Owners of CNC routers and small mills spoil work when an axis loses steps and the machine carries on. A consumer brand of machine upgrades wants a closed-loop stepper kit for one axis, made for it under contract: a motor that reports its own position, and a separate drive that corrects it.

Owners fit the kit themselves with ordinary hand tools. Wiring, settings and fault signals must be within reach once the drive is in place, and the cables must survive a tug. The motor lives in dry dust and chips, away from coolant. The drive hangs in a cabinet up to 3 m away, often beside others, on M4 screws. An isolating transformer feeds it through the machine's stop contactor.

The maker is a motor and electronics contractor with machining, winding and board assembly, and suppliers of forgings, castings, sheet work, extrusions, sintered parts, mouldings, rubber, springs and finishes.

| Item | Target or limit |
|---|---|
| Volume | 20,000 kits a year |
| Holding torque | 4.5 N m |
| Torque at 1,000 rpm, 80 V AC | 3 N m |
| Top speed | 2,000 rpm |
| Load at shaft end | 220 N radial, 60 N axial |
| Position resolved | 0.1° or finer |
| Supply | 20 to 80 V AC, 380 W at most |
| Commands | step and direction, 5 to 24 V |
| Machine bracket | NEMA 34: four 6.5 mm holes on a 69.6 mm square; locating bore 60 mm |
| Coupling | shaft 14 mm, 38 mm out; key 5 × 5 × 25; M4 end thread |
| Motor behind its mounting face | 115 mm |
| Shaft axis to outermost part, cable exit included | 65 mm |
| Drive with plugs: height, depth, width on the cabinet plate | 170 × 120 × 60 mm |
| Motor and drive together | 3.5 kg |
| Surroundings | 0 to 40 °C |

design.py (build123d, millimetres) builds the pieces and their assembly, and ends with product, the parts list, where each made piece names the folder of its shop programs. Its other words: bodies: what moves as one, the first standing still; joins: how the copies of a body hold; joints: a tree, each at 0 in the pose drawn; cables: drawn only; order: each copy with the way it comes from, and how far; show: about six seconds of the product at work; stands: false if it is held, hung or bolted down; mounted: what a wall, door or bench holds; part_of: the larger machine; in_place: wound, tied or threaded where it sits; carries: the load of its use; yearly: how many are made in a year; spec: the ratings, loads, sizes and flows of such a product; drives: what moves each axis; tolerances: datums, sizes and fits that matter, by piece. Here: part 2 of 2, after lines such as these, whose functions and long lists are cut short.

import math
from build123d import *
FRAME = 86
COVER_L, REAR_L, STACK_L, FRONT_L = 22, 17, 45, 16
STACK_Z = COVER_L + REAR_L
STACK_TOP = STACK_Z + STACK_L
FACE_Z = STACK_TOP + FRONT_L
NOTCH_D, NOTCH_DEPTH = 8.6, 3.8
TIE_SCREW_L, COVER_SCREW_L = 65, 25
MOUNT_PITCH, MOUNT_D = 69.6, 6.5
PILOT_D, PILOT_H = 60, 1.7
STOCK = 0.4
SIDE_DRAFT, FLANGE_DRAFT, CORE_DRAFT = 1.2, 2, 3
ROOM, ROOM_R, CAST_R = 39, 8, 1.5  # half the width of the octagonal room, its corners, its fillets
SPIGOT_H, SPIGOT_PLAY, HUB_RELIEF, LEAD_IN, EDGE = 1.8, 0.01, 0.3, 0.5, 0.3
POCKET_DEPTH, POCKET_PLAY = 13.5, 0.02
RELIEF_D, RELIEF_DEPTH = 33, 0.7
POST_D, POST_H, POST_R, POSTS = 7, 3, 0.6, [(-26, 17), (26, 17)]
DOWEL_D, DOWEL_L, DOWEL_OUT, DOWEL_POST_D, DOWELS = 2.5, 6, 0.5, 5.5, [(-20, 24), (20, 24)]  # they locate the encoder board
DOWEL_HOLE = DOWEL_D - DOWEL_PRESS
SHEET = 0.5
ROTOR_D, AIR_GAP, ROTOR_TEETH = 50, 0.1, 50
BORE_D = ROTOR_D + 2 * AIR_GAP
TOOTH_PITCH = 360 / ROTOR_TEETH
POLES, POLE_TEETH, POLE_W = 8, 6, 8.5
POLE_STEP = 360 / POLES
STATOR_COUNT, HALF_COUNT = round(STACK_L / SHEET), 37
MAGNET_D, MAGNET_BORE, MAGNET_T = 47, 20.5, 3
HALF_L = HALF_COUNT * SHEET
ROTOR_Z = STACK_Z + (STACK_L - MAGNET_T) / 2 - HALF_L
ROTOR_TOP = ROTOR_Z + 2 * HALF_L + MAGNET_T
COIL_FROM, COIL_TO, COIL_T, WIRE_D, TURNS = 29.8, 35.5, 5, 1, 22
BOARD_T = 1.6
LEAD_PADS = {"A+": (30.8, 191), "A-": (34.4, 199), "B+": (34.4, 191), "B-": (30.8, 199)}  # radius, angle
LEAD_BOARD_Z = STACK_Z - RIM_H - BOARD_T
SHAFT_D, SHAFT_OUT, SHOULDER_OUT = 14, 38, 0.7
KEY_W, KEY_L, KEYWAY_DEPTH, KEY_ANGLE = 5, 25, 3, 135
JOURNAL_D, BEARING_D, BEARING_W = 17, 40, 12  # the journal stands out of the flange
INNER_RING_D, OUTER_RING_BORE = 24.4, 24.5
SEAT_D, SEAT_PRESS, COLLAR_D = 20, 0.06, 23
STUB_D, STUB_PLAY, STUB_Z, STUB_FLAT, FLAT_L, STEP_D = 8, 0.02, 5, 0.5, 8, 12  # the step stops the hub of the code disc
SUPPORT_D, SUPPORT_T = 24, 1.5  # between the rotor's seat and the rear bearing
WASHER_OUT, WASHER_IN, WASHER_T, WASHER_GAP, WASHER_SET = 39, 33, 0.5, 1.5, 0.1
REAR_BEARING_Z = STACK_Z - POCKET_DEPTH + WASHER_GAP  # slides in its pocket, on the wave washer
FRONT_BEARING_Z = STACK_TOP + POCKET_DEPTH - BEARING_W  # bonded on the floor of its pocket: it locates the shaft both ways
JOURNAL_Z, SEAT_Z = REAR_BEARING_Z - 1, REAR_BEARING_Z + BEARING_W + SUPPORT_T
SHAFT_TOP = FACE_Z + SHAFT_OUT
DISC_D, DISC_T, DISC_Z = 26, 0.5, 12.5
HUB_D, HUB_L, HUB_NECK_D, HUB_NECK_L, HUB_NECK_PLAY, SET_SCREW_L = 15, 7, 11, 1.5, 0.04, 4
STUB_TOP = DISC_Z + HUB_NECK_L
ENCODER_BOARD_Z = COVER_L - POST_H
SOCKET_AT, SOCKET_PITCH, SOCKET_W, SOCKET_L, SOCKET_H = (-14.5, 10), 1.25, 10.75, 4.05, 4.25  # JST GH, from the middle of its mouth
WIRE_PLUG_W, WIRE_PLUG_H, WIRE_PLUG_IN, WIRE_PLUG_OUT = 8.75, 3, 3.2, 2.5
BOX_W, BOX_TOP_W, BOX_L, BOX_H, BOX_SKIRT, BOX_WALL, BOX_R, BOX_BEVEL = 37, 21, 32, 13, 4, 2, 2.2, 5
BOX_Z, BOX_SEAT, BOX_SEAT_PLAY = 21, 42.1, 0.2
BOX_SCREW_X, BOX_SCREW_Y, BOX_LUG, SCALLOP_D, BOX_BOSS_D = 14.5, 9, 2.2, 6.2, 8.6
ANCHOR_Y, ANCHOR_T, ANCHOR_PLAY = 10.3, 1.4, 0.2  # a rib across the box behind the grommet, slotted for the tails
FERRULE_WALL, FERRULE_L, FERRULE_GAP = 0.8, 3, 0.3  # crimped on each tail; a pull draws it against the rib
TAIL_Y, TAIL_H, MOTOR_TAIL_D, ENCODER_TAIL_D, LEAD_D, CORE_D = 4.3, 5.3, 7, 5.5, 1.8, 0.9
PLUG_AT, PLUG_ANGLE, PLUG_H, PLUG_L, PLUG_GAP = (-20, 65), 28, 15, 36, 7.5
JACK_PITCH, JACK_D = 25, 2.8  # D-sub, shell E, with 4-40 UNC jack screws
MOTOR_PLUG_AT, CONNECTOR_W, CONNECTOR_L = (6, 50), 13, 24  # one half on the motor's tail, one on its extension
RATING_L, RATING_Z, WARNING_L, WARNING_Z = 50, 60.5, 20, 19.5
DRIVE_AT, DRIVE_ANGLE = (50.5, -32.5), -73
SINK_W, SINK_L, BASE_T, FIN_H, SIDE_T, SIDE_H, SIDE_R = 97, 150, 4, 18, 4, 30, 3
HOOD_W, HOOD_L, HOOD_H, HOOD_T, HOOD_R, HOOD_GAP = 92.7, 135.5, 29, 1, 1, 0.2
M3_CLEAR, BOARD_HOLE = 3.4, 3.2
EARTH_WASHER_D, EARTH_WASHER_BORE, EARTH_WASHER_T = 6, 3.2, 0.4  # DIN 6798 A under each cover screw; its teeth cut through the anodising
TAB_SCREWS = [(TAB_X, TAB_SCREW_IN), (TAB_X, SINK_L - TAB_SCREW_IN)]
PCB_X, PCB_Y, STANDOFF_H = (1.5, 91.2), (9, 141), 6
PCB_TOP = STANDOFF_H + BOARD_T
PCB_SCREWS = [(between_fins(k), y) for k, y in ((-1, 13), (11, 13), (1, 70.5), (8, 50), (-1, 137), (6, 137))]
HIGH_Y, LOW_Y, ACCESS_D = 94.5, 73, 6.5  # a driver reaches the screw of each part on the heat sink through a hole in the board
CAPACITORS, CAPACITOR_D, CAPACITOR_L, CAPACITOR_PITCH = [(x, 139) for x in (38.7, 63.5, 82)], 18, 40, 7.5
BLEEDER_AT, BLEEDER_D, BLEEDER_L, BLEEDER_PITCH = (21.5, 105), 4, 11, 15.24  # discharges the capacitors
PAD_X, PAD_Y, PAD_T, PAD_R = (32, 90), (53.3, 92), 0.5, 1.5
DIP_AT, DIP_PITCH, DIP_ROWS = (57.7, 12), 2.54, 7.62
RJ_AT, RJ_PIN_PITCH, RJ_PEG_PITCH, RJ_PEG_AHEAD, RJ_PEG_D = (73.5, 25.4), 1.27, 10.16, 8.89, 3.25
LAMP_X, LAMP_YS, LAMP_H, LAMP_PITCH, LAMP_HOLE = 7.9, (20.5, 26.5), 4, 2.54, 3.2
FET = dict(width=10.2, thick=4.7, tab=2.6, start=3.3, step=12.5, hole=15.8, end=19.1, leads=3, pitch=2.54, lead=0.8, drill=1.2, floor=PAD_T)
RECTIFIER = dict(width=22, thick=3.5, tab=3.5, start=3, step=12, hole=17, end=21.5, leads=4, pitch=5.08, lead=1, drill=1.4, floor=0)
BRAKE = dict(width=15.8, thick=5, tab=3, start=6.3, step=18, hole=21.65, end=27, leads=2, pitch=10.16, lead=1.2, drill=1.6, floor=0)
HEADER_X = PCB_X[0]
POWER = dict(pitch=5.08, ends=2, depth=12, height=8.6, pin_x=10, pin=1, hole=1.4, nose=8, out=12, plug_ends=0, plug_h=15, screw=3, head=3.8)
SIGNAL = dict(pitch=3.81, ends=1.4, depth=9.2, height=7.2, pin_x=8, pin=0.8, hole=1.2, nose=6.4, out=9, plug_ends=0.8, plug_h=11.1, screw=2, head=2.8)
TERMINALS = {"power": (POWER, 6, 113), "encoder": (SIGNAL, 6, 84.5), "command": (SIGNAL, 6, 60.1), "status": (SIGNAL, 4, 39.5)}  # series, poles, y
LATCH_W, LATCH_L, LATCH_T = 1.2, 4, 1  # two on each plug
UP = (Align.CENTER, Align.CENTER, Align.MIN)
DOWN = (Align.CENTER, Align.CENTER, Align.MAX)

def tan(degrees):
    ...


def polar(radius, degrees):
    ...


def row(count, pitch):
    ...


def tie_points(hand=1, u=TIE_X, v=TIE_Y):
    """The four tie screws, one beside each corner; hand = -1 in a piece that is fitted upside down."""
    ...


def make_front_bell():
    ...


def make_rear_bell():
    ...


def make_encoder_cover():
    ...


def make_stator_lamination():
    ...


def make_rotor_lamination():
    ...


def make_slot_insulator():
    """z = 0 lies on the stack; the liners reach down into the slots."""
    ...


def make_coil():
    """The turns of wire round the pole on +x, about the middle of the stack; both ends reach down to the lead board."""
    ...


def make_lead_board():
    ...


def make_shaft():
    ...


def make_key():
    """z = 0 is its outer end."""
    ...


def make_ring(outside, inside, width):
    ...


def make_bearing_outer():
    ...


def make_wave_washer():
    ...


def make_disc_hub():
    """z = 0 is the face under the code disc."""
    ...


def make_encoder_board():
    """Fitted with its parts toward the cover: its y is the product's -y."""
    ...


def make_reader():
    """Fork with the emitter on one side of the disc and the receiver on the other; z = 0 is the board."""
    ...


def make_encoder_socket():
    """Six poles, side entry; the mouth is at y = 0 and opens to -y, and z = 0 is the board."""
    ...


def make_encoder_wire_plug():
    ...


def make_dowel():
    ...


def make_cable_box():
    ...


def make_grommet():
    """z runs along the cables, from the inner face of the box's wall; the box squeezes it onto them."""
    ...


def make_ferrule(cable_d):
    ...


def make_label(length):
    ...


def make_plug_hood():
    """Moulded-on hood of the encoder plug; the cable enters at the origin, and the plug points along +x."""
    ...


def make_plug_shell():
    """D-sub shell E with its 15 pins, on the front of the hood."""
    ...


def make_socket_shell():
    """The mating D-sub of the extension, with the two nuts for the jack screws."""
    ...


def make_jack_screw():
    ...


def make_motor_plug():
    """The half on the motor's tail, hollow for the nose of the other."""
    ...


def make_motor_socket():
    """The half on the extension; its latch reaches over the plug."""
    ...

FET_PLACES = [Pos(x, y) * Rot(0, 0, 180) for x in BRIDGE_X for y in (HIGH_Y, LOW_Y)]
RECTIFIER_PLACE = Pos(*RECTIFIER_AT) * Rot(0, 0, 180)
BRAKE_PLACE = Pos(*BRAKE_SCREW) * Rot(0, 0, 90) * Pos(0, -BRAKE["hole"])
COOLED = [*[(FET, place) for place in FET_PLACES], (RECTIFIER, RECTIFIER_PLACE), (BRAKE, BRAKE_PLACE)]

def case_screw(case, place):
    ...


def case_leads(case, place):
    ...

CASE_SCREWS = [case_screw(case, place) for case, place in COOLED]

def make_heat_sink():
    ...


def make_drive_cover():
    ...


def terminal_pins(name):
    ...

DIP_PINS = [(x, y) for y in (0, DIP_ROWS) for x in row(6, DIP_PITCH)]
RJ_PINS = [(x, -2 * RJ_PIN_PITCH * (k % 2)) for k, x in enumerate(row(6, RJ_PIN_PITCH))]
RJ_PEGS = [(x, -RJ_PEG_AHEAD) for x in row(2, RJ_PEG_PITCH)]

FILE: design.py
def make_drive_board():
    def around(at, points):
        return [(at[0] + x, at[1] + y) for x, y in points]

    holes = [(BOARD_HOLE, PCB_SCREWS), (ACCESS_D, CASE_SCREWS),
             *[(TERMINALS[name][0]["hole"], terminal_pins(name)) for name in TERMINALS],
             *[(case["drill"], case_leads(case, place)) for case, place in COOLED],
             (1.1, [(x + dx, y) for x, y in CAPACITORS for dx in row(2, CAPACITOR_PITCH)]),
             (1, around(BLEEDER_AT, [(0, y) for y in row(2, BLEEDER_PITCH)])),
             (0.8, around(DIP_AT, DIP_PINS)), (0.76, around(RJ_AT, RJ_PINS)), (RJ_PEG_D, around(RJ_AT, RJ_PEGS)),
             (0.9, [(LAMP_X, y + dy) for y in LAMP_YS for dy in row(2, LAMP_PITCH)])]
    with BuildPart() as board:
        with BuildSketch():
            with Locations((PCB_X[0], PCB_Y[0])):
                Rectangle(PCB_X[1] - PCB_X[0], PCB_Y[1] - PCB_Y[0], align=Align.MIN)
            for d, points in holes:
                with Locations(*points):
                    Circle(d / 2, mode=Mode.SUBTRACT)
        extrude(amount=BOARD_T)
    return board.part


PAD_HOLES = [case_screw(FET, place) for place in FET_PLACES]


def make_thermal_pad():
    with BuildPart() as pad:
        with BuildSketch():
            with Locations((PAD_X[0], PAD_Y[0])):
                RectangleRounded(PAD_X[1] - PAD_X[0], PAD_Y[1] - PAD_Y[0], PAD_R, align=Align.MIN)
            with Locations(*PAD_HOLES):
                Circle(M3_CLEAR / 2, mode=Mode.SUBTRACT)
        extrude(amount=PAD_T)
    return pad.part


def bent_leads(xs, width, reach, depth):
    """Leads that leave a package under the board at y = reach and are bent up through it at y = 0."""
    with BuildPart() as leads:
        with Locations(*[(x, -0.25, -depth) for x in xs]):
            Box(width, reach + 0.5, 0.5, align=(Align.CENTER, Align.MIN, Align.MIN))
            Box(width, 0.5, depth + BOARD_T + 1, align=(Align.CENTER, Align.MIN, Align.MIN))
    return leads.part


def make_power_case(case):
    """It lies under the board with its back toward the heat sink, and is screwed to that; z = 0 is the board's underside."""
    back, depth = (Align.CENTER, Align.MIN, Align.MIN), STANDOFF_H - case["floor"]
    with BuildPart() as part:
        with Locations((0, case["start"], -depth)):
            Box(case["width"], case["step"] - case["start"], case["thick"], align=back)
            Box(case["width"], case["end"] - case["start"], case["tab"], align=back)
        with Locations((0, case["hole"])):
            Hole(M3_CLEAR / 2)
        add(bent_leads(row(case["leads"], case["pitch"]), case["lead"], case["start"], depth - case["thick"] / 2))
    return part.part


def make_capacitor():
    """Lying on the board, toward -y from its leads; z = 0 is the board's top."""
    with BuildPart() as capacitor:
        with Locations((0, -2, CAPACITOR_D / 2)):
            Cylinder(CAPACITOR_D / 2, CAPACITOR_L, rotation=(90, 0, 0), align=UP)
        fillet(capacitor.edges().filter_by(GeomType.CIRCLE), 1)
        with Locations(*[(x, 0.3, CAPACITOR_D / 2) for x in row(2, CAPACITOR_PITCH)]):
            Box(0.6, 3, 0.6, align=(Align.CENTER, Align.MAX, Align.MAX))
            Box(0.6, 0.6, CAPACITOR_D / 2 + BOARD_T + 1.2, align=(Align.CENTER, Align.MAX, Align.MAX))
    return capacitor.part


def make_bleed_resistor():
    """Lying along y, 1 mm clear of the board to stay cool; z = 0 is the board's top."""
    middle = BLEEDER_D / 2 + 1
    with BuildPart() as resistor:
        with Locations((0, 0, middle)):
            Cylinder(BLEEDER_D / 2, BLEEDER_L, rotation=(90, 0, 0))
            Box(0.6, BLEEDER_PITCH + 0.6, 0.6)
        with Locations(*[(0, y, middle + 0.3) for y in row(2, BLEEDER_PITCH)]):
            Box(0.6, 0.6, middle + 0.3 + BOARD_T + 1.2, align=DOWN)
    return resistor.part


def make_header(series, poles):
    """The mouth is at x = 0 and opens to -x; z = 0 is the board's top."""
    width, ys = poles * series["pitch"], row(poles, series["pitch"])
    with BuildPart() as header:
        Box(series["depth"], width + series["ends"], series["height"], align=(Align.MIN, Align.CENTER, Align.MIN))
        with Locations((0, 0, series["height"] / 2)):
            Box(2 * series["nose"], width, series["height"] - 2, mode=Mode.SUBTRACT)
        with Locations(*[(series["nose"], y, series["height"] / 2) for y in ys]):
            Box(series["nose"] - 2, series["pin"], series["pin"], align=(Align.MAX, Align.CENTER, Align.CENTER))
        with Locations(*[(series["pin_x"], y, 0) for y in ys]):
            Cylinder(series["pin"] / 2, BOARD_T + 1.5, align=DOWN)
    return header.part


def screw_place(series):
    """(x, z) of the seat of a terminal screw's head in its plug."""
    return -series["out"] * 0.55, series["plug_h"] - series["screw"] * 0.9


def wire_height(series):
    return series["plug_h"] * 0.3


def make_terminal_plug(series, poles):
    pitch, ys, out, high = series["pitch"], row(poles, series["pitch"]), series["out"], series["plug_h"]
    x, z = screw_place(series)
    with BuildPart() as plug:
        with BuildSketch(Plane.XZ):
            Polygon((0, 0), (0, series["height"] + LATCH_T), (-out * 0.22, high), (-out * 0.92, high), (-out, high - 1.5), (-out, 0), align=None)
        extrude(amount=(poles * pitch + series["plug_ends"]) / 2, both=True)
        with Locations((0, 0, series["height"] / 2)):
            Box(series["nose"], poles * pitch, series["height"] - 2, align=(Align.MIN, Align.CENTER, Align.CENTER))
        with Locations(*[(0, y, series["height"]) for y in row(2, (poles - 1.4) * pitch)]):
            Box(LATCH_L, LATCH_W, LATCH_T, align=(Align.MIN, Align.CENTER, Align.MIN))
        with Locations(*[(series["nose"], y, series["height"] / 2) for y in ys]):
            Box(2 * series["nose"] - 3, series["pin"], series["pin"], mode=Mode.SUBTRACT)
        with Locations(*[(x, y, high) for y in ys]):
            CounterBoreHole(series["screw"] / 2, series["head"] / 2 + 0.15, high - z, high - wire_height(series))
        with Locations(*[(-out, y, wire_height(series)) for y in ys]):
            Box(out * 1.5, pitch * 0.62, pitch * 0.75, mode=Mode.SUBTRACT)
        with Locations(*[(-out * 0.825, y, high) for y in ys]):
            Box(out * 0.075, pitch * 0.4, 3, mode=Mode.SUBTRACT)  # test openings
    return plug.part


def make_terminal_screw(series):
    d = series["screw"]
    with BuildPart() as screw:
        Cylinder(series["head"] / 2, d * 0.6, align=UP)
        Cylinder(d / 2, d * 1.8, align=DOWN)
        with Locations((0, 0, d * 0.6)):
            Box(2 * d, d * 0.2, d * 0.5, mode=Mode.SUBTRACT)
    return screw.part


def solder_pins(points, d):
    with BuildPart() as pins:
        with Locations(*points):
            Cylinder(d / 2, BOARD_T + 1.4, align=DOWN)
    return pins.part


def make_setting_switch():
    with BuildPart() as switch:
        with Locations((0, DIP_ROWS / 2)):
            Box(16.8, 10.8, 9, align=UP)
        with Locations(*[(x, -1.5, 5) for x in row(6, DIP_PITCH)]):
            Box(1.5, 3.6, 1.8, rotation=(20, 0, 0))
        add(solder_pins(DIP_PINS, 0.5))
    return switch.part


def make_serial_socket():
    """6P6C modular jack; its mouth opens to -y."""
    with BuildPart() as socket:
        with Locations((0, -16.8)):
            Box(13.2, 18, 11.5, align=(Align.CENTER, Align.MIN, Align.MIN))
        with BuildSketch(Plane.XZ.offset(16.8)):
            for width, z0 in ((9.9, 3.6), (6.2, 2), (4, 0.8)):
                with Locations((0, z0)):
                    Rectangle(width, 10.4 - z0, align=(Align.CENTER, Align.MIN))
        extrude(amount=-12, mode=Mode.SUBTRACT)
        add(solder_pins(RJ_PINS, 0.45))
        add(solder_pins(RJ_PEGS, RJ_PEG_D - 0.1))
    return socket.part


def make_lamp():
    """3 mm LED with bent leads, shining toward -x."""
    with BuildPart() as lamp:
        with Locations((-1.3, 0, LAMP_H)):
            Cylinder(1.9, 1, rotation=(0, -90, 0), align=UP)
            Cylinder(1.5, 3.7, rotation=(0, -90, 0), align=UP)
        with Locations((-5, 0, LAMP_H)):
            Sphere(1.5)
        with Locations(*[(0.25, y, LAMP_H + 0.25) for y in row(2, LAMP_PITCH)]):
            Box(2, 0.5, 0.5, align=(Align.MAX, Align.CENTER, Align.MAX))
            Box(0.5, 0.5, LAMP_H + BOARD_T + 1.5, align=(Align.MAX, Align.CENTER, Align.MAX))
    return lamp.part


def make_standoff():
    with BuildPart() as standoff:
        with BuildSketch():
            RegularPolygon(4.75 / 2, 6, major_radius=False)
        extrude(amount=STANDOFF_H)
        Cylinder(3 / 2, BASE_T, align=DOWN)
        with Locations((0, 0, STANDOFF_H)):
            Hole(3 / 2, STANDOFF_H - 1)
    return standoff.part


def make_pan_screw(d, length):
    """ISO 7045, cross recess."""
    head, high = {3: (5.6, 2.4), 4: (8, 3.1)}[d]
    with BuildPart() as screw:
        Cylinder(head / 2, high, align=UP)
        fillet(screw.edges().group_by(Axis.Z)[-1], high * 0.55)
        Cylinder(d / 2, length, align=DOWN)
        chamfer(screw.edges().group_by(Axis.Z)[0], d * 0.12)
        for plane in (Plane.XZ, Plane.YZ):
            with BuildSketch(plane):
                Polygon((-d * 0.5, high), (-d * 0.15, high * 0.3), (d * 0.15, high * 0.3), (d * 0.5, high), align=None)
            extrude(amount=d * 0.11, both=True, mode=Mode.SUBTRACT)
    return screw.part


def make_earth_washer():
    """Its twisted teeth are drawn flat, as they lie when the screw is tight."""
    with BuildPart() as washer:
        add(make_ring(EARTH_WASHER_D, EARTH_WASHER_BORE, EARTH_WASHER_T))
        with PolarLocations(EARTH_WASHER_D / 2, 9):
            Box(1.4, 0.4, 2 * EARTH_WASHER_T, mode=Mode.SUBTRACT)
    return washer.part


def make_set_screw():
    with BuildPart() as screw:
        Cylinder(3 / 2, SET_SCREW_L, align=DOWN)
        chamfer(screw.edges().group_by(Axis.Z)[0], 0.35)
        with BuildSketch():
            RegularPolygon(0.75, 6, major_radius=False)
        extrude(amount=-1.5, mode=Mode.SUBTRACT)
    return screw.part


# Where the groups stand
ROTOR = Rot(0, 0, KEY_ANGLE)
FLIP = Rot(180, 0, 0)
BOX = Plane((-BOX_SEAT, 0, BOX_Z), x_dir=(0, -1, 0), z_dir=(-1, 0, 0)).location
GROMMET = BOX * Plane((0, BOX_L / 2 - BOX_WALL, 0), x_dir=(-1, 0, 0), z_dir=(0, 1, 0)).location
TAIL_X, FERRULE_Z = -BOX_SEAT - TAIL_H, BOX_Z + ANCHOR_Y - ANCHOR_T / 2 - FERRULE_GAP - FERRULE_L
SOCKET = Pos(*SOCKET_AT, ENCODER_BOARD_Z - BOARD_T)
PLUG = Pos(*PLUG_AT, PLUG_H / 2) * Rot(0, 0, PLUG_ANGLE)
MOTOR_PLUG = Pos(*MOTOR_PLUG_AT, CONNECTOR_W / 2)
MOTOR_SOCKET = MOTOR_PLUG * Pos(2 * CONNECTOR_L, 0, 0) * Rot(0, 0, 180)
DRIVE = Pos(*DRIVE_AT) * Rot(0, 0, DRIVE_ANGLE) * Pos(0, SIDE_H, 0) * Rot(90, 0, 0)
UNDERSIDE = DRIVE * Pos(0, 0, STANDOFF_H)


def case_screw_place(case, place):
    return DRIVE * Pos(*case_screw(case, place), case["floor"] + case["tab"])


def terminal_place(name):
    return DRIVE * Pos(HEADER_X, TERMINALS[name][2], PCB_TOP)


def terminal_screw_places(name):
    series, poles, _ = TERMINALS[name]
    x, z = screw_place(series)
    return [terminal_place(name) * Pos(x, y, z) for y in row(poles, series["pitch"])]


def rotor_places():
    """Each pack from the magnet outward; the rear one is turned over about its tangs."""
    middle = ROTOR * Pos(0, 0, ROTOR_Z + HALF_L + MAGNET_T / 2)
    return [side * Pos(0, 0, MAGNET_T / 2 + k * SHEET) for side in (middle, middle * FLIP) for k in range(HALF_COUNT)]


def lean(z):
    """How far the drafted side of rear bell and cover lies from the axis at the height z."""
    return FRAME / 2 - (STACK_Z + STOCK - z) * tan(SIDE_DRAFT)


EXTENSION = PLUG * Pos(2 * PLUG_L + PLUG_GAP, 0, 0) * Rot(0, 0, 180)

if __name__ == "__main__":
    stator_lamination, rotor_lamination, insulator, coil = make_stator_lamination(), make_rotor_lamination(), make_slot_insulator(), make_coil()
    outer, inner, dowel = make_bearing_outer(), make_ring(INNER_RING_D, JOURNAL_D, BEARING_W), make_dowel()
    tie_screw, cover_screw, screw, short_screw = make_pan_screw(4, TIE_SCREW_L), make_pan_screw(4, COVER_SCREW_L), make_pan_screw(3, 6), make_pan_screw(3, 5)
    hood, jack_screw, standoff, mosfet, capacitor, lamp = make_plug_hood(), make_jack_screw(), make_standoff(), make_power_case(FET), make_capacitor(), make_lamp()
    long_screw, earth_washer = make_pan_screw(3, 8), make_earth_washer()
    signal_header, signal_plug = make_header(SIGNAL, 6), make_terminal_plug(SIGNAL, 6)
    power_screw, signal_screw = make_terminal_screw(POWER), make_terminal_screw(SIGNAL)
    assembly = Compound(children=[
        Pos(0, 0, STACK_Z) * make_rear_bell(),  # Rear bell-1
        Pos(0, 0, STACK_TOP) * FLIP * make_front_bell(),  # Front bell-1
        Pos(0, 0, COVER_L) * make_encoder_cover(),  # Encoder cover-1
        *[Pos(0, 0, STACK_Z + k * SHEET) * stator_lamination for k in range(STATOR_COUNT)],  # Stator lamination
        Pos(0, 0, STACK_Z) * FLIP * insulator,  # Slot insulator-1
        Pos(0, 0, STACK_TOP) * insulator,  # Slot insulator-2
        *[Pos(0, 0, STACK_Z + STACK_L / 2) * Rot(0, 0, k * POLE_STEP) * coil for k in range(POLES)],  # Coil
        Pos(0, 0, LEAD_BOARD_Z) * make_lead_board(),  # Lead board-1
        ROTOR * make_shaft(),  # Shaft-1
        *[place * rotor_lamination for place in rotor_places()],  # Rotor lamination
        Pos(0, 0, ROTOR_Z + HALF_L) * make_ring(MAGNET_D, MAGNET_BORE, MAGNET_T),  # Rotor magnet-1
        Pos(0, 0, SEAT_Z - SUPPORT_T) * make_ring(SUPPORT_D, JOURNAL_D + 0.05, SUPPORT_T),  # Support washer-1
        *[Pos(0, 0, z) * inner for z in (REAR_BEARING_Z, FRONT_BEARING_Z)],  # Bearing inner ring
        *[Pos(0, 0, z) * outer for z in (REAR_BEARING_Z, FRONT_BEARING_Z)],  # Bearing outer ring
        Pos(0, 0, REAR_BEARING_Z - WASHER_GAP) * make_wave_washer(),  # Wave washer-1
        ROTOR * Pos(SHAFT_D / 2 - KEYWAY_DEPTH, 0, SHAFT_TOP) * make_key(),  # Key-1
        *[Pos(x, y, FACE_Z - NOTCH_DEPTH) * tie_screw for x, y in tie_points()],  # Tie screw
        ROTOR * Pos(0, 0, DISC_Z) * make_disc_hub(),  # Disc hub-1
        Pos(0, 0, DISC_Z) * make_ring(DISC_D, HUB_NECK_D, DISC_T),  # Encoder code disc-1
        ROTOR * Pos(STUB_D / 2 - STUB_FLAT + SET_SCREW_L, 0, DISC_Z - HUB_L / 2) * Rot(0, 90, 0) * make_set_screw(),  # Hub set screw-1
        Pos(0, 0, ENCODER_BOARD_Z) * FLIP * make_encoder_board(),  # Encoder board-1
        Pos(0, 0, ENCODER_BOARD_Z - BOARD_T) * make_reader(),  # Encoder reader-1
        SOCKET * make_encoder_socket(),  # Encoder socket-1
        SOCKET * make_encoder_wire_plug(),  # Encoder wire plug-1
        *[Pos(x, y, ENCODER_BOARD_Z - BOARD_T - DOWEL_OUT) * dowel for x, y in DOWELS],  # Encoder dowel
        *[Pos(x, y, ENCODER_BOARD_Z - BOARD_T) * FLIP * screw for x, y in POSTS],  # Encoder screw
        *[Pos(x, y, NOTCH_DEPTH) * FLIP * cover_screw for x, y in tie_points()],  # Cover screw
        BOX * make_cable_box(),  # Cable box-1
        GROMMET * make_grommet(),  # Grommet-1
        Pos(TAIL_X, -TAIL_Y, FERRULE_Z) * make_ferrule(MOTOR_TAIL_D),  # Motor tail ferrule-1
        Pos(TAIL_X, TAIL_Y, FERRULE_Z) * make_ferrule(ENCODER_TAIL_D),  # Encoder tail ferrule-1
        *[BOX * Pos(x, y, BOX_LUG) * screw for x in row(2, 2 * BOX_SCREW_X) for y in row(2, 2 * BOX_SCREW_Y)],  # Box screw
        Pos(0, -FRAME / 2, RATING_Z) * Rot(90, 0, 0) * make_label(RATING_L),  # Rating label-1
        Pos(0, -lean(WARNING_Z), WARNING_Z) * Rot(90 + SIDE_DRAFT, 0, 0) * make_label(WARNING_L),  # Warning label-1
        PLUG * hood,  # D-sub plug hood-1
        EXTENSION * hood,  # D-sub socket hood-1
        PLUG * Pos(PLUG_L, 0, 0) * make_plug_shell(),  # D-sub plug-1
        EXTENSION * Pos(PLUG_L, 0, 0) * make_socket_shell(),  # D-sub socket-1
        *[PLUG * Pos(21, y, 0) * Rot(0, 90, 0) * jack_screw for y in row(2, JACK_PITCH)],  # Jack screw
        MOTOR_PLUG * make_motor_plug(),  # Motor plug-1
        MOTOR_SOCKET * make_motor_socket(),  # Motor socket-1
        DRIVE * make_heat_sink(),  # Heat sink-1
        DRIVE * make_drive_cover(),  # Drive cover-1
        *[DRIVE * Pos(x, y, HOOD_T) * earth_washer for x, y in TAB_SCREWS],  # Earth washer
        *[DRIVE * Pos(x, y, HOOD_T + EARTH_WASHER_T) * screw for x, y in TAB_SCREWS],  # Drive cover screw
        DRIVE * make_thermal_pad(),  # Thermal pad-1
        *[DRIVE * Pos(x, y, 0) * standoff for x, y in PCB_SCREWS],  # Standoff
        UNDERSIDE * make_drive_board(),  # Drive board-1
        *[DRIVE * Pos(x, y, PCB_TOP) * short_screw for x, y in PCB_SCREWS],  # Board screw
        *[UNDERSIDE * place * mosfet for place in FET_PLACES],  # MOSFET
        *[case_screw_place(FET, place) * long_screw for place in FET_PLACES],  # MOSFET screw
        UNDERSIDE * RECTIFIER_PLACE * make_power_case(RECTIFIER),  # Bridge rectifier-1
        case_screw_place(RECTIFIER, RECTIFIER_PLACE) * long_screw,  # Rectifier screw-1
        UNDERSIDE * BRAKE_PLACE * make_power_case(BRAKE),  # Braking resistor-1
        case_screw_place(BRAKE, BRAKE_PLACE) * long_screw,  # Resistor screw-1
        *[DRIVE * Pos(x, y, PCB_TOP) * capacitor for x, y in CAPACITORS],  # Bus capacitor
        DRIVE * Pos(*BLEEDER_AT, PCB_TOP) * make_bleed_resistor(),  # Bleed resistor-1
        DRIVE * Pos(*DIP_AT, PCB_TOP) * make_setting_switch(),  # Setting switch-1
        DRIVE * Pos(*RJ_AT, PCB_TOP) * make_serial_socket(),  # Serial socket-1
        DRIVE * Pos(LAMP_X, LAMP_YS[0], PCB_TOP) * lamp,  # Power LED-1
        DRIVE * Pos(LAMP_X, LAMP_YS[1], PCB_TOP) * lamp,  # Alarm LED-1
        terminal_place("power") * make_header(POWER, 6),  # Power header-1
        terminal_place("power") * make_terminal_plug(POWER, 6),  # Power terminal plug-1
        *[terminal_place(name) * signal_header for name in ("encoder", "command")],  # Signal header
        *[terminal_place(name) * signal_plug for name in ("encoder", "command")],  # Signal terminal plug
        terminal_place("status") * make_header(SIGNAL, 4),  # Status header-1
        terminal_place("status") * make_terminal_plug(SIGNAL, 4),  # Status terminal plug-1
        *[place * power_screw for place in terminal_screw_places("power")],  # Power terminal screw
        *[place * signal_screw for name in ("encoder", "command", "status") for place in terminal_screw_places(name)],  # Signal terminal screw
    ])


def copies(name, count, first=1):
    return [f"{name}-{k}" for k in range(first, first + count)]


def at(place, x=0, y=0, z=0):
    return tuple((place * Pos(x, y, z)).position)


def toward(place, x=0, y=0, z=0):
    return tuple(Vector(at(place, x, y, z)) - place.position)


def cable(d, finish, *stations):
    """A cable on the fixed body through points; a station is a point, or a point and its direction."""
    points = [Vector(s[0] if len(s) == 2 else s) for s in stations]
    through = []
    for k, (station, point) in enumerate(zip(stations, points)):
        before, after = point - points[max(k - 1, 0)], points[min(k + 1, len(points) - 1)] - point
        way = Vector(station[1]) if len(station) == 2 else sum((leg.normalized() for leg in (before, after) if leg.length), Vector())
        through.append(["stator", [round(v, 2) for v in point], [round(v, 3) for v in way.normalized()]])
    return {"d": d, "finish": finish, "through": through}


def into_terminal(name, pole, d, finish, start, spread):
    """A core from the end of a sheath behind the drive's side, forward into a pole of a terminal plug"""
    series, poles, _ = TERMINALS[name]
    place, y, z, r = terminal_place(name), row(poles, series["pitch"])[pole], wire_height(series), 3.3 * d + spread
    return cable(d, finish, start, (at(place, -series["out"] - r, y, z - r), toward(place, 0, 0, 1)),
                 (at(place, -series["out"], y, z), toward(place, 1)), (at(place, screw_place(series)[0] + 1, y, z), toward(place, 1)))


RISE = (0, 0, 1)
TAIL_Z = FERRULE_Z - 0.5
LEADS = {"A+": "red", "A-": "green", "B+": "yellow", "B-": "blue"}
CORES = {"0 V": "white", "5 V": "red", "EA-": "blue", "EA+": "black", "EB-": "green", "EB+": "yellow"}


def motor_cables():
    split_at = Vector(at(DRIVE, -14, 84, -12))
    cables = [cable(MOTOR_TAIL_D, "black rubber", ((TAIL_X, -TAIL_Y, TAIL_Z), RISE), ((TAIL_X, -TAIL_Y, 42), RISE), (-47.5, -4.5, 60), (-51, -8, 82), (-64, -20, 99), (-81, -29, 102),
                    (-98, -33, 93), (-109, -24, 73), (-100, 11, 37), (-76, 35, 22), (-55, 45, 15), (-33, 48.5, 11), (at(MOTOR_PLUG), toward(MOTOR_PLUG, 1)), (at(MOTOR_PLUG, 2), toward(MOTOR_PLUG, 1))),
              cable(MOTOR_TAIL_D, "black rubber", (at(MOTOR_SOCKET, 2), toward(MOTOR_SOCKET, -1)), (at(MOTOR_SOCKET), toward(MOTOR_SOCKET, -1)), (78.7, 43.9, 14.7), ((89, 29, 34.5), (0, -0.6, 0.8)),
                    (tuple(split_at), (0.2, -0.3, 1)))]  # extension
    for pole, (name, colour) in enumerate(LEADS.items()):
        finish, (a, b) = f"{colour} plastic", {"A+": (1, 1), "A-": (-1, 1), "B+": (1, -1), "B-": (-1, -1)}[name]
        x, y = polar(*LEAD_PADS[name])
        end = Vector(TAIL_X + {"A+": -1, "A-": 1, "B+": 1, "B-": -1}[name], -TAIL_Y + (1 if "+" in name else -1), TAIL_Z)
        dip = (x - end.X) / 2
        cables.append(cable(LEAD_D, finish, ((x, y, LEAD_BOARD_Z), (0, 0, -1)), (((x + end.X) / 2, (y + end.Y) / 2, LEAD_BOARD_Z - dip), (end.X - x, end.Y - y, 0)), (tuple(end), RISE)))
        cables.append(into_terminal("power", pole, LEAD_D, finish, (tuple(split_at + Vector(a, b, 0)), (0.2, -0.3, 1)), 0))
    return cables


def encoder_cables():
    split_at = Vector(at(DRIVE, -24, 66, -4))
    onward = toward(DRIVE, 0.75, 0.6, 0.3)
    cables = [cable(ENCODER_TAIL_D, "black rubber", ((TAIL_X, TAIL_Y, TAIL_Z), RISE), ((TAIL_X, TAIL_Y, 42), RISE), (-48, 6, 56), (-53, 9, 72), (-67, 9, 84), (-84, 8, 85), (-104, 9, 73), (-116, 17, 52),
                    (-116, 30, 28), (-102, 36, 9), (-74, 39, 3), (-49, 47, 4.5), (at(PLUG), toward(PLUG, 1)), (at(PLUG, 2), toward(PLUG, 1))),
              cable(ENCODER_TAIL_D, "black rubber", (at(EXTENSION, 2), toward(EXTENSION, -1)), (at(EXTENSION), toward(EXTENSION, -1)), (74, 100, 7), (82, 76, 10), (70, 45, 32), (64, 16, 55), (tuple(split_at), onward))]  # extension
    for pole, (colour, x) in enumerate(zip(CORES.values(), row(6, SOCKET_PITCH))):
        finish, (a, b), r = f"{colour} plastic", polar(1.2, 60 * pole), 3.2 + 0.9 * pole
        px, py, pz = at(SOCKET, x, -WIRE_PLUG_OUT, -SOCKET_H / 2)
        cables.append(cable(CORE_D, finish, ((px, py + 1.5, pz), (0, -1, 0)), ((px, py, pz), (0, -1, 0)), ((px - r, py - r, pz), (-1, 0, 0)),
                            ((-ROOM - 1, TAIL_Y + 2.5 - pole, 19.5), (-1, 0, 0.2)), ((TAIL_X + a, TAIL_Y + b, TAIL_Z), RISE)))
        cables.append(into_terminal("encoder", 5 - pole, CORE_D, finish, (tuple(split_at + Vector(a, 0, b)), onward), 1))
    return cables


def tapped(d, pitch, start, end):
    return {"male": False, "d": d, "pitch": pitch, "from": list(start), "to": list(end)}


def terminal_plug(series, poles, name):
    x, z = screw_place(series)
    threads = [tapped(series["screw"], {3: 0.5, 2: 0.4}[series["screw"]], (x, y, z), (x, y, wire_height(series))) for y in row(poles, series["pitch"])]
    return {"bought": name, "finish": "#4fb36e plastic", "material": "PA6", "grams": round(poles * series["pitch"] * 0.2, 1), "threads": threads}


def terminal_screw(series):
    d = series["screw"]
    return {"bought": f"slotted terminal screw M{d}, captive in its plug", "finish": "zinc steel", "grams": round(0.016 * d ** 3, 2), "threads": [{**tapped(d, {3: 0.5, 2: 0.4}[d], (0, 0, 0), (0, 0, -1.8 * d)), "male": True}]}


def made(folder, material, finish, **more):
    return {"folder": folder, "material": material, "finish": finish, **more}


def bought(name, finish, grams, **more):
    return {"bought": name, "finish": finish, "grams": grams, **more}


def bell_tolerances(*more):
    return {"datums": [[0, ROOM + 2, 0], [BEARING_D / 2, 0, -BEARING_W / 2]],
            "features": [{"at": [BEARING_D / 2, 0, -BEARING_W / 2], "size": [-0.011, 0.005]},  # 40 G6
                         {"at": [BORE_D / 2, 0, SPIGOT_H / 3], "size": [-0.009, SPIGOT_PLAY], "position": 0.025},  # h6 on the stator's bore
                         {"at": [(RELIEF_D + BEARING_D) / 4, 0, -POCKET_DEPTH], "place": 0.05}, *more]}


def put(names, way, travel):
    return {"put": [names] if isinstance(names, str) else names, "from": list(way), "travel": travel}


DSUB_PLUG, DSUB_SOCKET = "moulded D-sub HD15 plug, 3 A", "moulded D-sub HD15 socket with jack nuts, 3 A"
BLACK, GREEN = "#1f1f21 paint", "#3f9f60 plastic"
ABOVE, BELOW, LEFT, FRONT = (0, 0, 1), (0, 0, -1), (-1, 0, 0), (0, -1, 0)
OVER_BOARD, UNDER_BOARD, FROM_TERMINALS = toward(DRIVE, z=1), toward(DRIVE, z=-1), toward(DRIVE, x=-1)
stack, rotor_stack, coils = copies("Stator lamination", STATOR_COUNT), copies("Rotor lamination", 2 * HALF_COUNT), copies("Coil", POLES)
packs = {"front pack": rotor_stack[:HALF_COUNT], "rear pack": rotor_stack[HALF_COUNT:]}
under_board = [*copies("MOSFET", len(FET_PLACES)), "Bridge rectifier-1", "Braking resistor-1"]
case_screws = [*copies("MOSFET screw", len(FET_PLACES)), "Rectifier screw-1", "Resistor screw-1"]
on_board = [*copies("Bus capacitor", len(CAPACITORS)), "Bleed resistor-1", "Setting switch-1", "Serial socket-1", "Power LED-1", "Alarm LED-1"]
headers = ["Power header-1", "Signal header-1", "Signal header-2", "Status header-1"]
plugs = ["Power terminal plug-1", "Signal terminal plug-1", "Signal terminal plug-2", "Status terminal plug-1"]
plug_screws = [copies("Power terminal screw", 6), copies("Signal terminal screw", 6), copies("Signal terminal screw", 6, 7), copies("Signal terminal screw", 4, 13)]

product = {
    "name": "Closed-loop stepper servo kit: 86 mm motor, 4.5 N m, with hybrid servo drive",
    "yearly": 20000,
    "pieces": {
        "Rear bell": made("rear_bell", "aluminium A380", BLACK),
        "Front bell": made("front_bell", "aluminium A380", "aluminium", inside=BLACK),  # black all over, but for the flange face and the pilot, which are turned bright
        "Encoder cover": made("encoder_cover", "aluminium A380", BLACK),
        "Stator lamination": made("stator_lamination", "electrical steel M400-50A", BLACK),  # only the outside of the welded stack is painted
        "Slot insulator": made("slot_insulator", "PA6-GF30", "#efe9d8 plastic"),
        "Coil": bought(f"winding of enamelled copper wire 1.0 mm, class B, {TURNS} turns, 6 A", "copper", 21, material="copper"),  # only the wire is bought; it is wound in place
        "Lead board": made("lead_board", "FR4", "green"),
        "Shaft": made("shaft", "stainless steel 303", "stainless steel"),
        "Rotor lamination": made("rotor_lamination", "electrical steel M400-50A", "steel"),
        "Rotor magnet": bought(f"NdFeB ring magnet N45SH {MAGNET_D} x {MAGNET_BORE} x {MAGNET_T}, axial, nickel-plated", "nickel", 32),
        "Support washer": bought(f"support washer DIN 988 S {JOURNAL_D} x {SUPPORT_D} x {SUPPORT_T}", "steel", 2.6, material="spring steel"),
        "Bearing inner ring": {"bought": "BEARING 6203"},
        "Bearing outer ring": {"bought": "BEARING 6203"},
        "Wave washer": bought(f"bearing preload wave washer {WASHER_OUT} x {WASHER_IN} x {WASHER_T}, three waves, free height 3, 100 N at {WASHER_GAP}", "blackened steel", 1.3, material="spring steel", flexible=True),
        "Key": bought("parallel key DIN 6885 A 5 x 5 x 25", "steel", 4.7, material="steel C45"),
        "Tie screw": bought(f"motor tie screw M4 x {TIE_SCREW_L}, cross-recess pan head, 8.8", "zinc steel", 7.4, threads=[{**tapped(4, 0.7, (0, 0, 0), (0, 0, -TIE_SCREW_L)), "male": True}]),
        "Disc hub": made("disc_hub", "aluminium 6061-T6", "aluminium"),
        "Encoder code disc": bought(f"encoder code disc {DISC_D} x {HUB_NECK_D}, 1000 lines", "clear", 0.3, material="PC"),
        "Hub set screw": {"bought": f"ISO4026 M3x{SET_SCREW_L}"},
        "Encoder board": made("encoder_board", "FR4", "green"),
        "Encoder reader": bought("transmissive optical encoder module, 1000 lines, channels A and B, 5 V 20 mA, with locating pegs, -40 to 115 C", "black plastic", 1.5),
        "Encoder socket": bought("JST GH header, 6 poles, side entry, 1 A, 105 C", "#efe9d8 plastic", 0.3),
        "Encoder wire plug": bought("JST GH housing with crimp contacts, 6 poles, keyed and latched", "white plastic", 0.2),
        "Encoder dowel": {"bought": f"ISO2338 {DOWEL_D}x{DOWEL_L}"},
        "Encoder screw": {"bought": "ISO7045 M3x6", "finish": "zinc steel"},
        "Cover screw": {"bought": f"ISO7045 M4x{COVER_SCREW_L}", "finish": "blackened steel"},
        "Cable box": made("cable_box", "PA6-GF30", "#1c1c1e plastic"),
        "Grommet": made("grommet", "rubber NBR", "black rubber"),
        "Motor tail ferrule": bought(f"strain-relief crimp ring for {MOTOR_TAIL_D} mm cable", "brass", 0.5, material="brass C260"),
        "Encoder tail ferrule": bought(f"strain-relief crimp ring for {ENCODER_TAIL_D} mm cable", "brass", 0.4, material="brass C260"),
        "Box screw": {"bought": "ISO7045 M3x6", "finish": "blackened steel"},
        "Rating label": made("rating_label", "PET", "white plastic"),
        "Warning label": made("warning_label", "PET", "white plastic"),  # its half on the cover bars vertical axes without a spring-applied brake
        "D-sub plug hood": bought(DSUB_PLUG, "#1c1c1e plastic", 13, material="PVC"),
        "D-sub plug": bought(DSUB_PLUG, "nickel", 3),
        "D-sub socket hood": bought(DSUB_SOCKET, "#1c1c1e plastic", 13, material="PVC"),
        "D-sub socket": bought(DSUB_SOCKET, "nickel", 5, threads=[tapped(JACK_D, 0.635, (PLUG_GAP - 0.8, y, 0), (PLUG_GAP - 5.8, y, 0)) for y in row(2, JACK_PITCH)]),
        "Jack screw": bought("D-sub thumb screw 4-40 UNC", "#1c1c1e plastic", 1.5, threads=[{**tapped(JACK_D, 0.635, (0, 0, 15.5), (0, 0, 20)), "male": True}]),
        "Motor plug": bought("latched in-line connector with cable clamp, 4 poles, touch-safe, 250 V 12 A, pin half", "black plastic", 6),
        "Motor socket": bought("latched in-line connector with cable clamp, 4 poles, touch-safe, 250 V 12 A, socket half", "black plastic", 6),
        "Heat sink": made("heat_sink", "aluminium 6063-T6", "#4a8ae0 anodised aluminium"),
        "Drive cover": made("drive_cover", "aluminium 5052-H32", "#2f72d2 anodised aluminium"),  # printed on its front: wait a minute after switching off before opening
        "Drive cover screw": {"bought": "ISO7045 M3x6", "finish": "blackened steel"},
        "Earth washer": bought("serrated lock washer DIN 6798 A for M3", "blackened steel", 0.05, material="spring steel"),
        "Thermal pad": made("thermal_pad", "silicone", "grey rubber"),
        "Standoff": bought(f"hexagon standoff M3 x {STANDOFF_H}, male-female", "brass", 0.9, material="brass C360", threads=[tapped(3, 0.5, (0, 0, STANDOFF_H), (0, 0, 1)), {**tapped(3, 0.5, (0, 0, 0), (0, 0, -BASE_T)), "male": True}]),
        "Drive board": made("drive_board", "FR4", "green"),
        "Board screw": {"bought": "ISO7045 M3x5", "finish": "zinc steel"},
        "MOSFET": bought("power MOSFET IRFI4227, insulated TO-220F, 200 V 26 A", "black plastic", 2),
        "MOSFET screw": {"bought": "ISO7045 M3x8", "finish": "zinc steel"},
        "Bridge rectifier": bought("bridge rectifier GBU1004, 400 V 10 A", "black plastic", 4),
        "Rectifier screw": {"bought": "ISO7045 M3x8", "finish": "zinc steel"},
        "Braking resistor": bought("thick-film power resistor 33 ohm, 100 W, insulated TO-247", "black plastic", 3.5),
        "Resistor screw": {"bought": "ISO7045 M3x8", "finish": "zinc steel"},
        "Bus capacitor": bought(f"electrolytic capacitor 680 uF 160 V, {CAPACITOR_D} x {CAPACITOR_L}, 105 C, 1.7 A ripple", "#1e4a3a plastic", 15),
        "Bleed resistor": bought("metal film power resistor 22 kohm 5%, 2 W, 500 V, axial", "#8a3b2e plastic", 0.6),
        "Setting switch": bought("piano DIP switch, 6 ways", "#c0281e plastic", 1.6),
        "Serial socket": bought("modular jack 6P6C, RS232", "black plastic", 2.5),
        "Power LED": bought("green LED, 3 mm, bent leads, 2 V 5 mA", "#35c04a plastic", 0.2),
        "Alarm LED": bought("red LED, 3 mm, bent leads, 2 V 5 mA", "#d02020 plastic", 0.2),
        "Power header": bought("terminal header 5.08 mm, 6 poles, 320 V 12 A", GREEN, 2.6),
        "Power terminal plug": terminal_plug(POWER, 6, "plug-in terminal block 5.08 mm, 6 poles, 320 V 12 A"),
        "Signal header": bought("terminal header 3.81 mm, 6 poles, 160 V 8 A", GREEN, 1.6),
        "Signal terminal plug": terminal_plug(SIGNAL, 6, "plug-in terminal block 3.81 mm, 6 poles, 160 V 8 A"),

        "Status header": bought("terminal header 3.81 mm, 4 poles, 160 V 8 A", GREEN, 1.1),
        "Status terminal plug": terminal_plug(SIGNAL, 4, "plug-in terminal block 3.81 mm, 4 poles, 160 V 8 A"),
        "Power terminal screw": terminal_screw(POWER),
        "Signal terminal screw": terminal_screw(SIGNAL),
    },
    "bodies": {"stator": ["Rear bell-1"],
               "rotor": ["Shaft-1", *rotor_stack, "Rotor magnet-1", "Support washer-1", *copies("Bearing inner ring", 2), "Key-1", "Disc hub-1", "Encoder code disc-1", "Hub set screw-1"]},
    # Every screw of the motor, the set screw too, goes in with thread-locking compound
    "joins": [
        *[[a, b, "weld"] for a, b in zip(stack, stack[1:])],  # eight seams down the stack
        ["Slot insulator-1", stack[0], "glue"], ["Slot insulator-2", stack[-1], "glue"], ["Lead board-1", "Slot insulator-1", "glue"],  # the varnish of the winding
        *[[c, insulator, "tie"] for c in coils for insulator in copies("Slot insulator", 2)], *[[c, "Lead board-1", "solder"] for c in coils],
        *[[a, b, "press"] for pack in packs.values() for a, b in zip(pack, pack[1:])],  # the interlocks
        *[[sheet, "Shaft-1", "press"] for sheet in packs["front pack"][:-2] + packs["rear pack"]],  # the two sheets at the collar lie over the undercut
        *[["Rotor magnet-1", pack[0], "glue"] for pack in packs.values()],
        *[[ring, "Shaft-1", "press"] for ring in copies("Bearing inner ring", 2)],
        ["Bearing outer ring-2", "Front bell-1", "glue"],  # retaining compound
        ["Key-1", "Shaft-1", "press"],
        ["Encoder code disc-1", "Disc hub-1", "glue"],
        ["Encoder reader-1", "Encoder board-1", "solder"], ["Encoder socket-1", "Encoder board-1", "solder"],
        *[[dowel, "Rear bell-1", "press"] for dowel in copies("Encoder dowel", len(DOWELS))],
        ["Encoder wire plug-1", "Encoder socket-1", "press"],  # plugged in, and held by its contacts and latch
        ["Motor socket-1", "Motor plug-1", "press"],  # likewise
        *[["Rating label-1", sheet, "glue"] for sheet in stack[5::10]],  # it sticks to every sheet of the stack
        *[["Warning label-1", casting, "glue"] for casting in ("Encoder cover-1", "Rear bell-1")],  # across their seam
        *[[part, "Drive board-1", "solder"] for part in under_board + on_board + headers],  # the capacitors also lie in a bead of silicone
        *[[plug, header, "press"] for plug, header in zip(plugs, headers)],  # plugged in, and held by spring contacts and two latches
    ],
    "joints": [{"name": "shaft", "type": "hinge", "on": "stator", "moves": "rotor", "at": [0, 0, STACK_Z + STACK_L / 2], "axis": [0, 0, 1]}],
    "drives": [{"joint": "shaft", "by": [stack[STATOR_COUNT // 4], rotor_stack[-HALF_COUNT // 2]], "rated": 3, "peak": 4.5, "speed": 6000, "brake": False}],
    # Rails. Isolating transformer of the machine, its secondary not earthed, through the stop contactor: 20 to 80 V AC, 8 A, on AC1 and AC2 of the power plug, then a slow 10 A fuse and the rectifier.
    # Bus: 28 to 113 V DC on 2040 uF, for both H-bridges. At 80 V AC it gives the 380 W of 3 N m at 1000 rpm, with 93 V in the troughs and 7.1 A of ripple; the capacitors bear 8.7 A at 65 C.
    # Power falls with the supply: 280 W at 60 V AC, 50 W at 20 V AC. In a stop the chopper lays the braking resistor on the bus from 128 V on, 500 W; the drive trips at 134 V.
    # The bleed resistor, 22 kohm, lies across the bus at all times and brings it below 60 V within a minute of switching off.
    # 12 V, 0.25 A, from the bus by a step-down converter: gate drivers.
    # 5 V, 0.3 A, from 12 V by a step-down converter: optocouplers, serial socket, encoder (0.1 A, fused). 3.3 V, 0.1 A, from 5 V: controller, receiver, amplifiers.
    # Phase A and phase B, 6 A each, 8.2 A peak: one H-bridge each, power plug (12 A), extension, motor socket and plug (12 A), motor tail (both cables 4 x 0.75 mm2), lead board, four coils in series.
    # Encoder: reader, line driver, wire plug, encoder tail, D-sub pair, extension (6 x 0.08 mm2, shielded), encoder plug, receiver.
    # Step, direction and enable come in, alarm and in-position go out, through optocouplers on the other two plugs. There is no holding brake and no fan.
    # No mains enters. The motor is earthed through its bare flange, the heat sink through bare lands at its slots, and the cover through its screws; supply and command wires are the machine's.
    # The two extensions are 3 m long; they are drawn short and plugged in
    "cables": motor_cables() + encoder_cables(),
    # The tails pass grommet and ferrules, and are wired, before the box goes on; the D-subs come moulded on their cables, the motor's connector halves are fitted to theirs, and the terminal screws come in their plugs
    # The stack is pressed to its height within 0.1, welded, honed, faced true to its bore and painted before it is wound
    # The rotor packs leave the die locked together, within 0.1 of their height; the rotor is ground as one between the shaft's centres, and magnetised in the closed motor
    "order": [
        {"group": "wound stator", "steps": [
            {"put": stack[:1]}, *[put(sheet, ABOVE, 5) for sheet in stack[1:]],
            put("Slot insulator-1", BELOW, 30), put("Slot insulator-2", ABOVE, 30),
            {"put": coils, "in_place": "wound"}, put("Lead board-1", BELOW, 10)]},
        *[{"group": name, "steps": [{"put": pack[:1]}, *[put(sheet, way, 1) for sheet in pack[1:]]]} for (name, pack), way in zip(packs.items(), (ABOVE, BELOW))],
        {"group": "rotor", "steps": [
            {"put": ["Shaft-1"]}, put("@front pack", BELOW, 80), put("Rotor magnet-1", BELOW, 65), put("@rear pack", BELOW, 60), put("Support washer-1", BELOW, 40),
            put(["Bearing inner ring-1", "Bearing outer ring-1"], BELOW, 40), put(["Bearing inner ring-2", "Bearing outer ring-2"], ABOVE, 60)]},
        {"group": "reader", "steps": [{"put": ["Encoder board-1"]}, put(["Encoder reader-1", "Encoder socket-1"], BELOW, 10), put("Encoder wire plug-1", FRONT, 10)]},
        {"group": "code wheel", "steps": [{"put": ["Disc hub-1"]}, put("Encoder code disc-1", ABOVE, 5)]},
        {"group": "box", "steps": [{"put": ["Cable box-1"]}, put("Grommet-1", (1, 0, 0), 15), put(["Motor tail ferrule-1", "Encoder tail ferrule-1"], (1, 0, 0), 15)]},
        {"group": "motor", "steps": [
            {"put": ["Rear bell-1"]}, put("Wave washer-1", ABOVE, 20), put("@wound stator", ABOVE, 20), put("@rotor", ABOVE, 95), put("Front bell-1", ABOVE, 60),
            put(copies("Tie screw", 4), ABOVE, 70), put("@code wheel", BELOW, 12), put("Hub set screw-1", (*polar(1, KEY_ANGLE), 0), 6),
            put("@reader", (0, 1, 0), 40), put(copies("Encoder dowel", 2), BELOW, 10), put(copies("Encoder screw", 2), BELOW, 10), put("Encoder cover-1", BELOW, 25), put(copies("Cover screw", 4), BELOW, 30),
            put("@box", LEFT, 10), put(copies("Box screw", 4), LEFT, 15), put("Key-1", (*polar(1, KEY_ANGLE), 0), 6), put(["Rating label-1", "Warning label-1"], FRONT, 5)]},
        {"group": "populated board", "steps": [{"put": ["Drive board-1"]}, put(under_board, UNDER_BOARD, 10), put(on_board, OVER_BOARD, 10), *[put(header, OVER_BOARD, 15) for header in headers]]},
        *[{"group": f"terminal block {k + 1}", "steps": [{"put": [plug]}, put(screws, OVER_BOARD, 10)]} for k, (plug, screws) in enumerate(zip(plugs, plug_screws))],
        {"group": "drive", "steps": [
            {"put": ["Heat sink-1"]}, put(copies("Standoff", len(PCB_SCREWS)), OVER_BOARD, 35), put("Thermal pad-1", OVER_BOARD, 35), put("@populated board", OVER_BOARD, 35),
            put(copies("Board screw", len(PCB_SCREWS)), OVER_BOARD, 30), put(case_screws, OVER_BOARD, 35), put("Drive cover-1", OVER_BOARD, 35),
            put(copies("Earth washer", 2), OVER_BOARD, 35), put(copies("Drive cover screw", 2), OVER_BOARD, 35),
            *[put(f"@terminal block {k + 1}", FROM_TERMINALS, 12) for k in range(len(plugs))]]},
        {"put": ["@motor"]}, put("@drive", (1, 0, 0), 60),
        put(["D-sub plug-1", "D-sub plug hood-1"], ABOVE, 30), put(["D-sub socket-1", "D-sub socket hood-1"], toward(PLUG, 1), 15), put(copies("Jack screw", 2), toward(PLUG, -1), 22),
        put("Motor plug-1", ABOVE, 30), put("Motor socket-1", toward(MOTOR_PLUG, 1), 15),
    ],
    "show": [{"move": {"shaft": 90}, "seconds": 0.8}, {"move": {"shaft": 180}, "seconds": 0.8}, {"move": {"shaft": 1260}, "seconds": 2.2, "steady": True}, {"move": {"shaft": 0}, "seconds": 2.2}],
    "carries": [{"on": ["Shaft-1"], "newtons": 220, "way": [1, 0, 0]}, {"on": ["Shaft-1"], "newtons": 60}],
    # Air gap: spigot in bore 0.019, spigot to pocket 0.013, ring in pocket 0.018, bearing play 0.008 and rotor run-out 0.005 take 0.063 of it at the worst
    "tolerances": {
        "Shaft": {"general": "ISO 2768-mK", "features": [
            *[{"at": [JOURNAL_D / 2, 0, z + BEARING_W / 2], "size": [-0.004, 0.004], "ra": 0.4} for z in (REAR_BEARING_Z, FRONT_BEARING_Z)],  # 17 k5
            {"at": [0, (SEAT_D + SEAT_PRESS) / 2, ROTOR_Z + HALF_L], "size": "h6", "position": 0.01},
            {"at": [0, SHAFT_D / 2, SHAFT_TOP - KEY_L / 2], "size": "h6", "position": 0.03},
            *[{"at": [0, r, z], "place": 0.05} for r, z in ((STEP_D / 2 - 1, STUB_TOP), (JOURNAL_D / 2 + 0.5, SEAT_Z), (COLLAR_D / 2 - 0.5, ROTOR_TOP), (COLLAR_D / 2 - 0.5, FRONT_BEARING_Z))]]},
        "Stator lamination": {"features": [{"at": [*polar(BORE_D / 2, TOOTH_PITCH / 2), SHEET / 2], "size": "H6"}]},
        "Rotor lamination": {"features": [{"at": [*polar(ROTOR_D / 2, -TOOTH_PITCH / 4), SHEET / 2], "size": "h6", "position": 0.01}, {"at": [-SEAT_D / 2, 0, SHEET / 2], "size": [-0.03, 0.03]}]},
        "Rear bell": bell_tolerances(*[{"at": [x, y, -REAR_L], "d": DOWEL_HOLE, "size": "H7", "position": 0.05} for x, y in DOWELS]),
        "Front bell": bell_tolerances({"at": [PILOT_D / 2, 0, -FRONT_L - PILOT_H / 2], "size": "h7", "position": 0.05}, {"at": [0, ROOM, -FRONT_L], "place": 0.05}),
    },
    "mounted": ["Front bell-1", "Heat sink-1"],
    "stands": False,  # both are bolted to the machine in use
    "part_of": "CNC machine",
    "spec": {"grams": 3100, "volts": 80, "watts": 380, "rpm": 2000, "mates": [["Front bell-1", f"holes {MOUNT_PITCH}"]], "loads": [{"joint": "shaft", "newton_metres": 4.5}]},
}
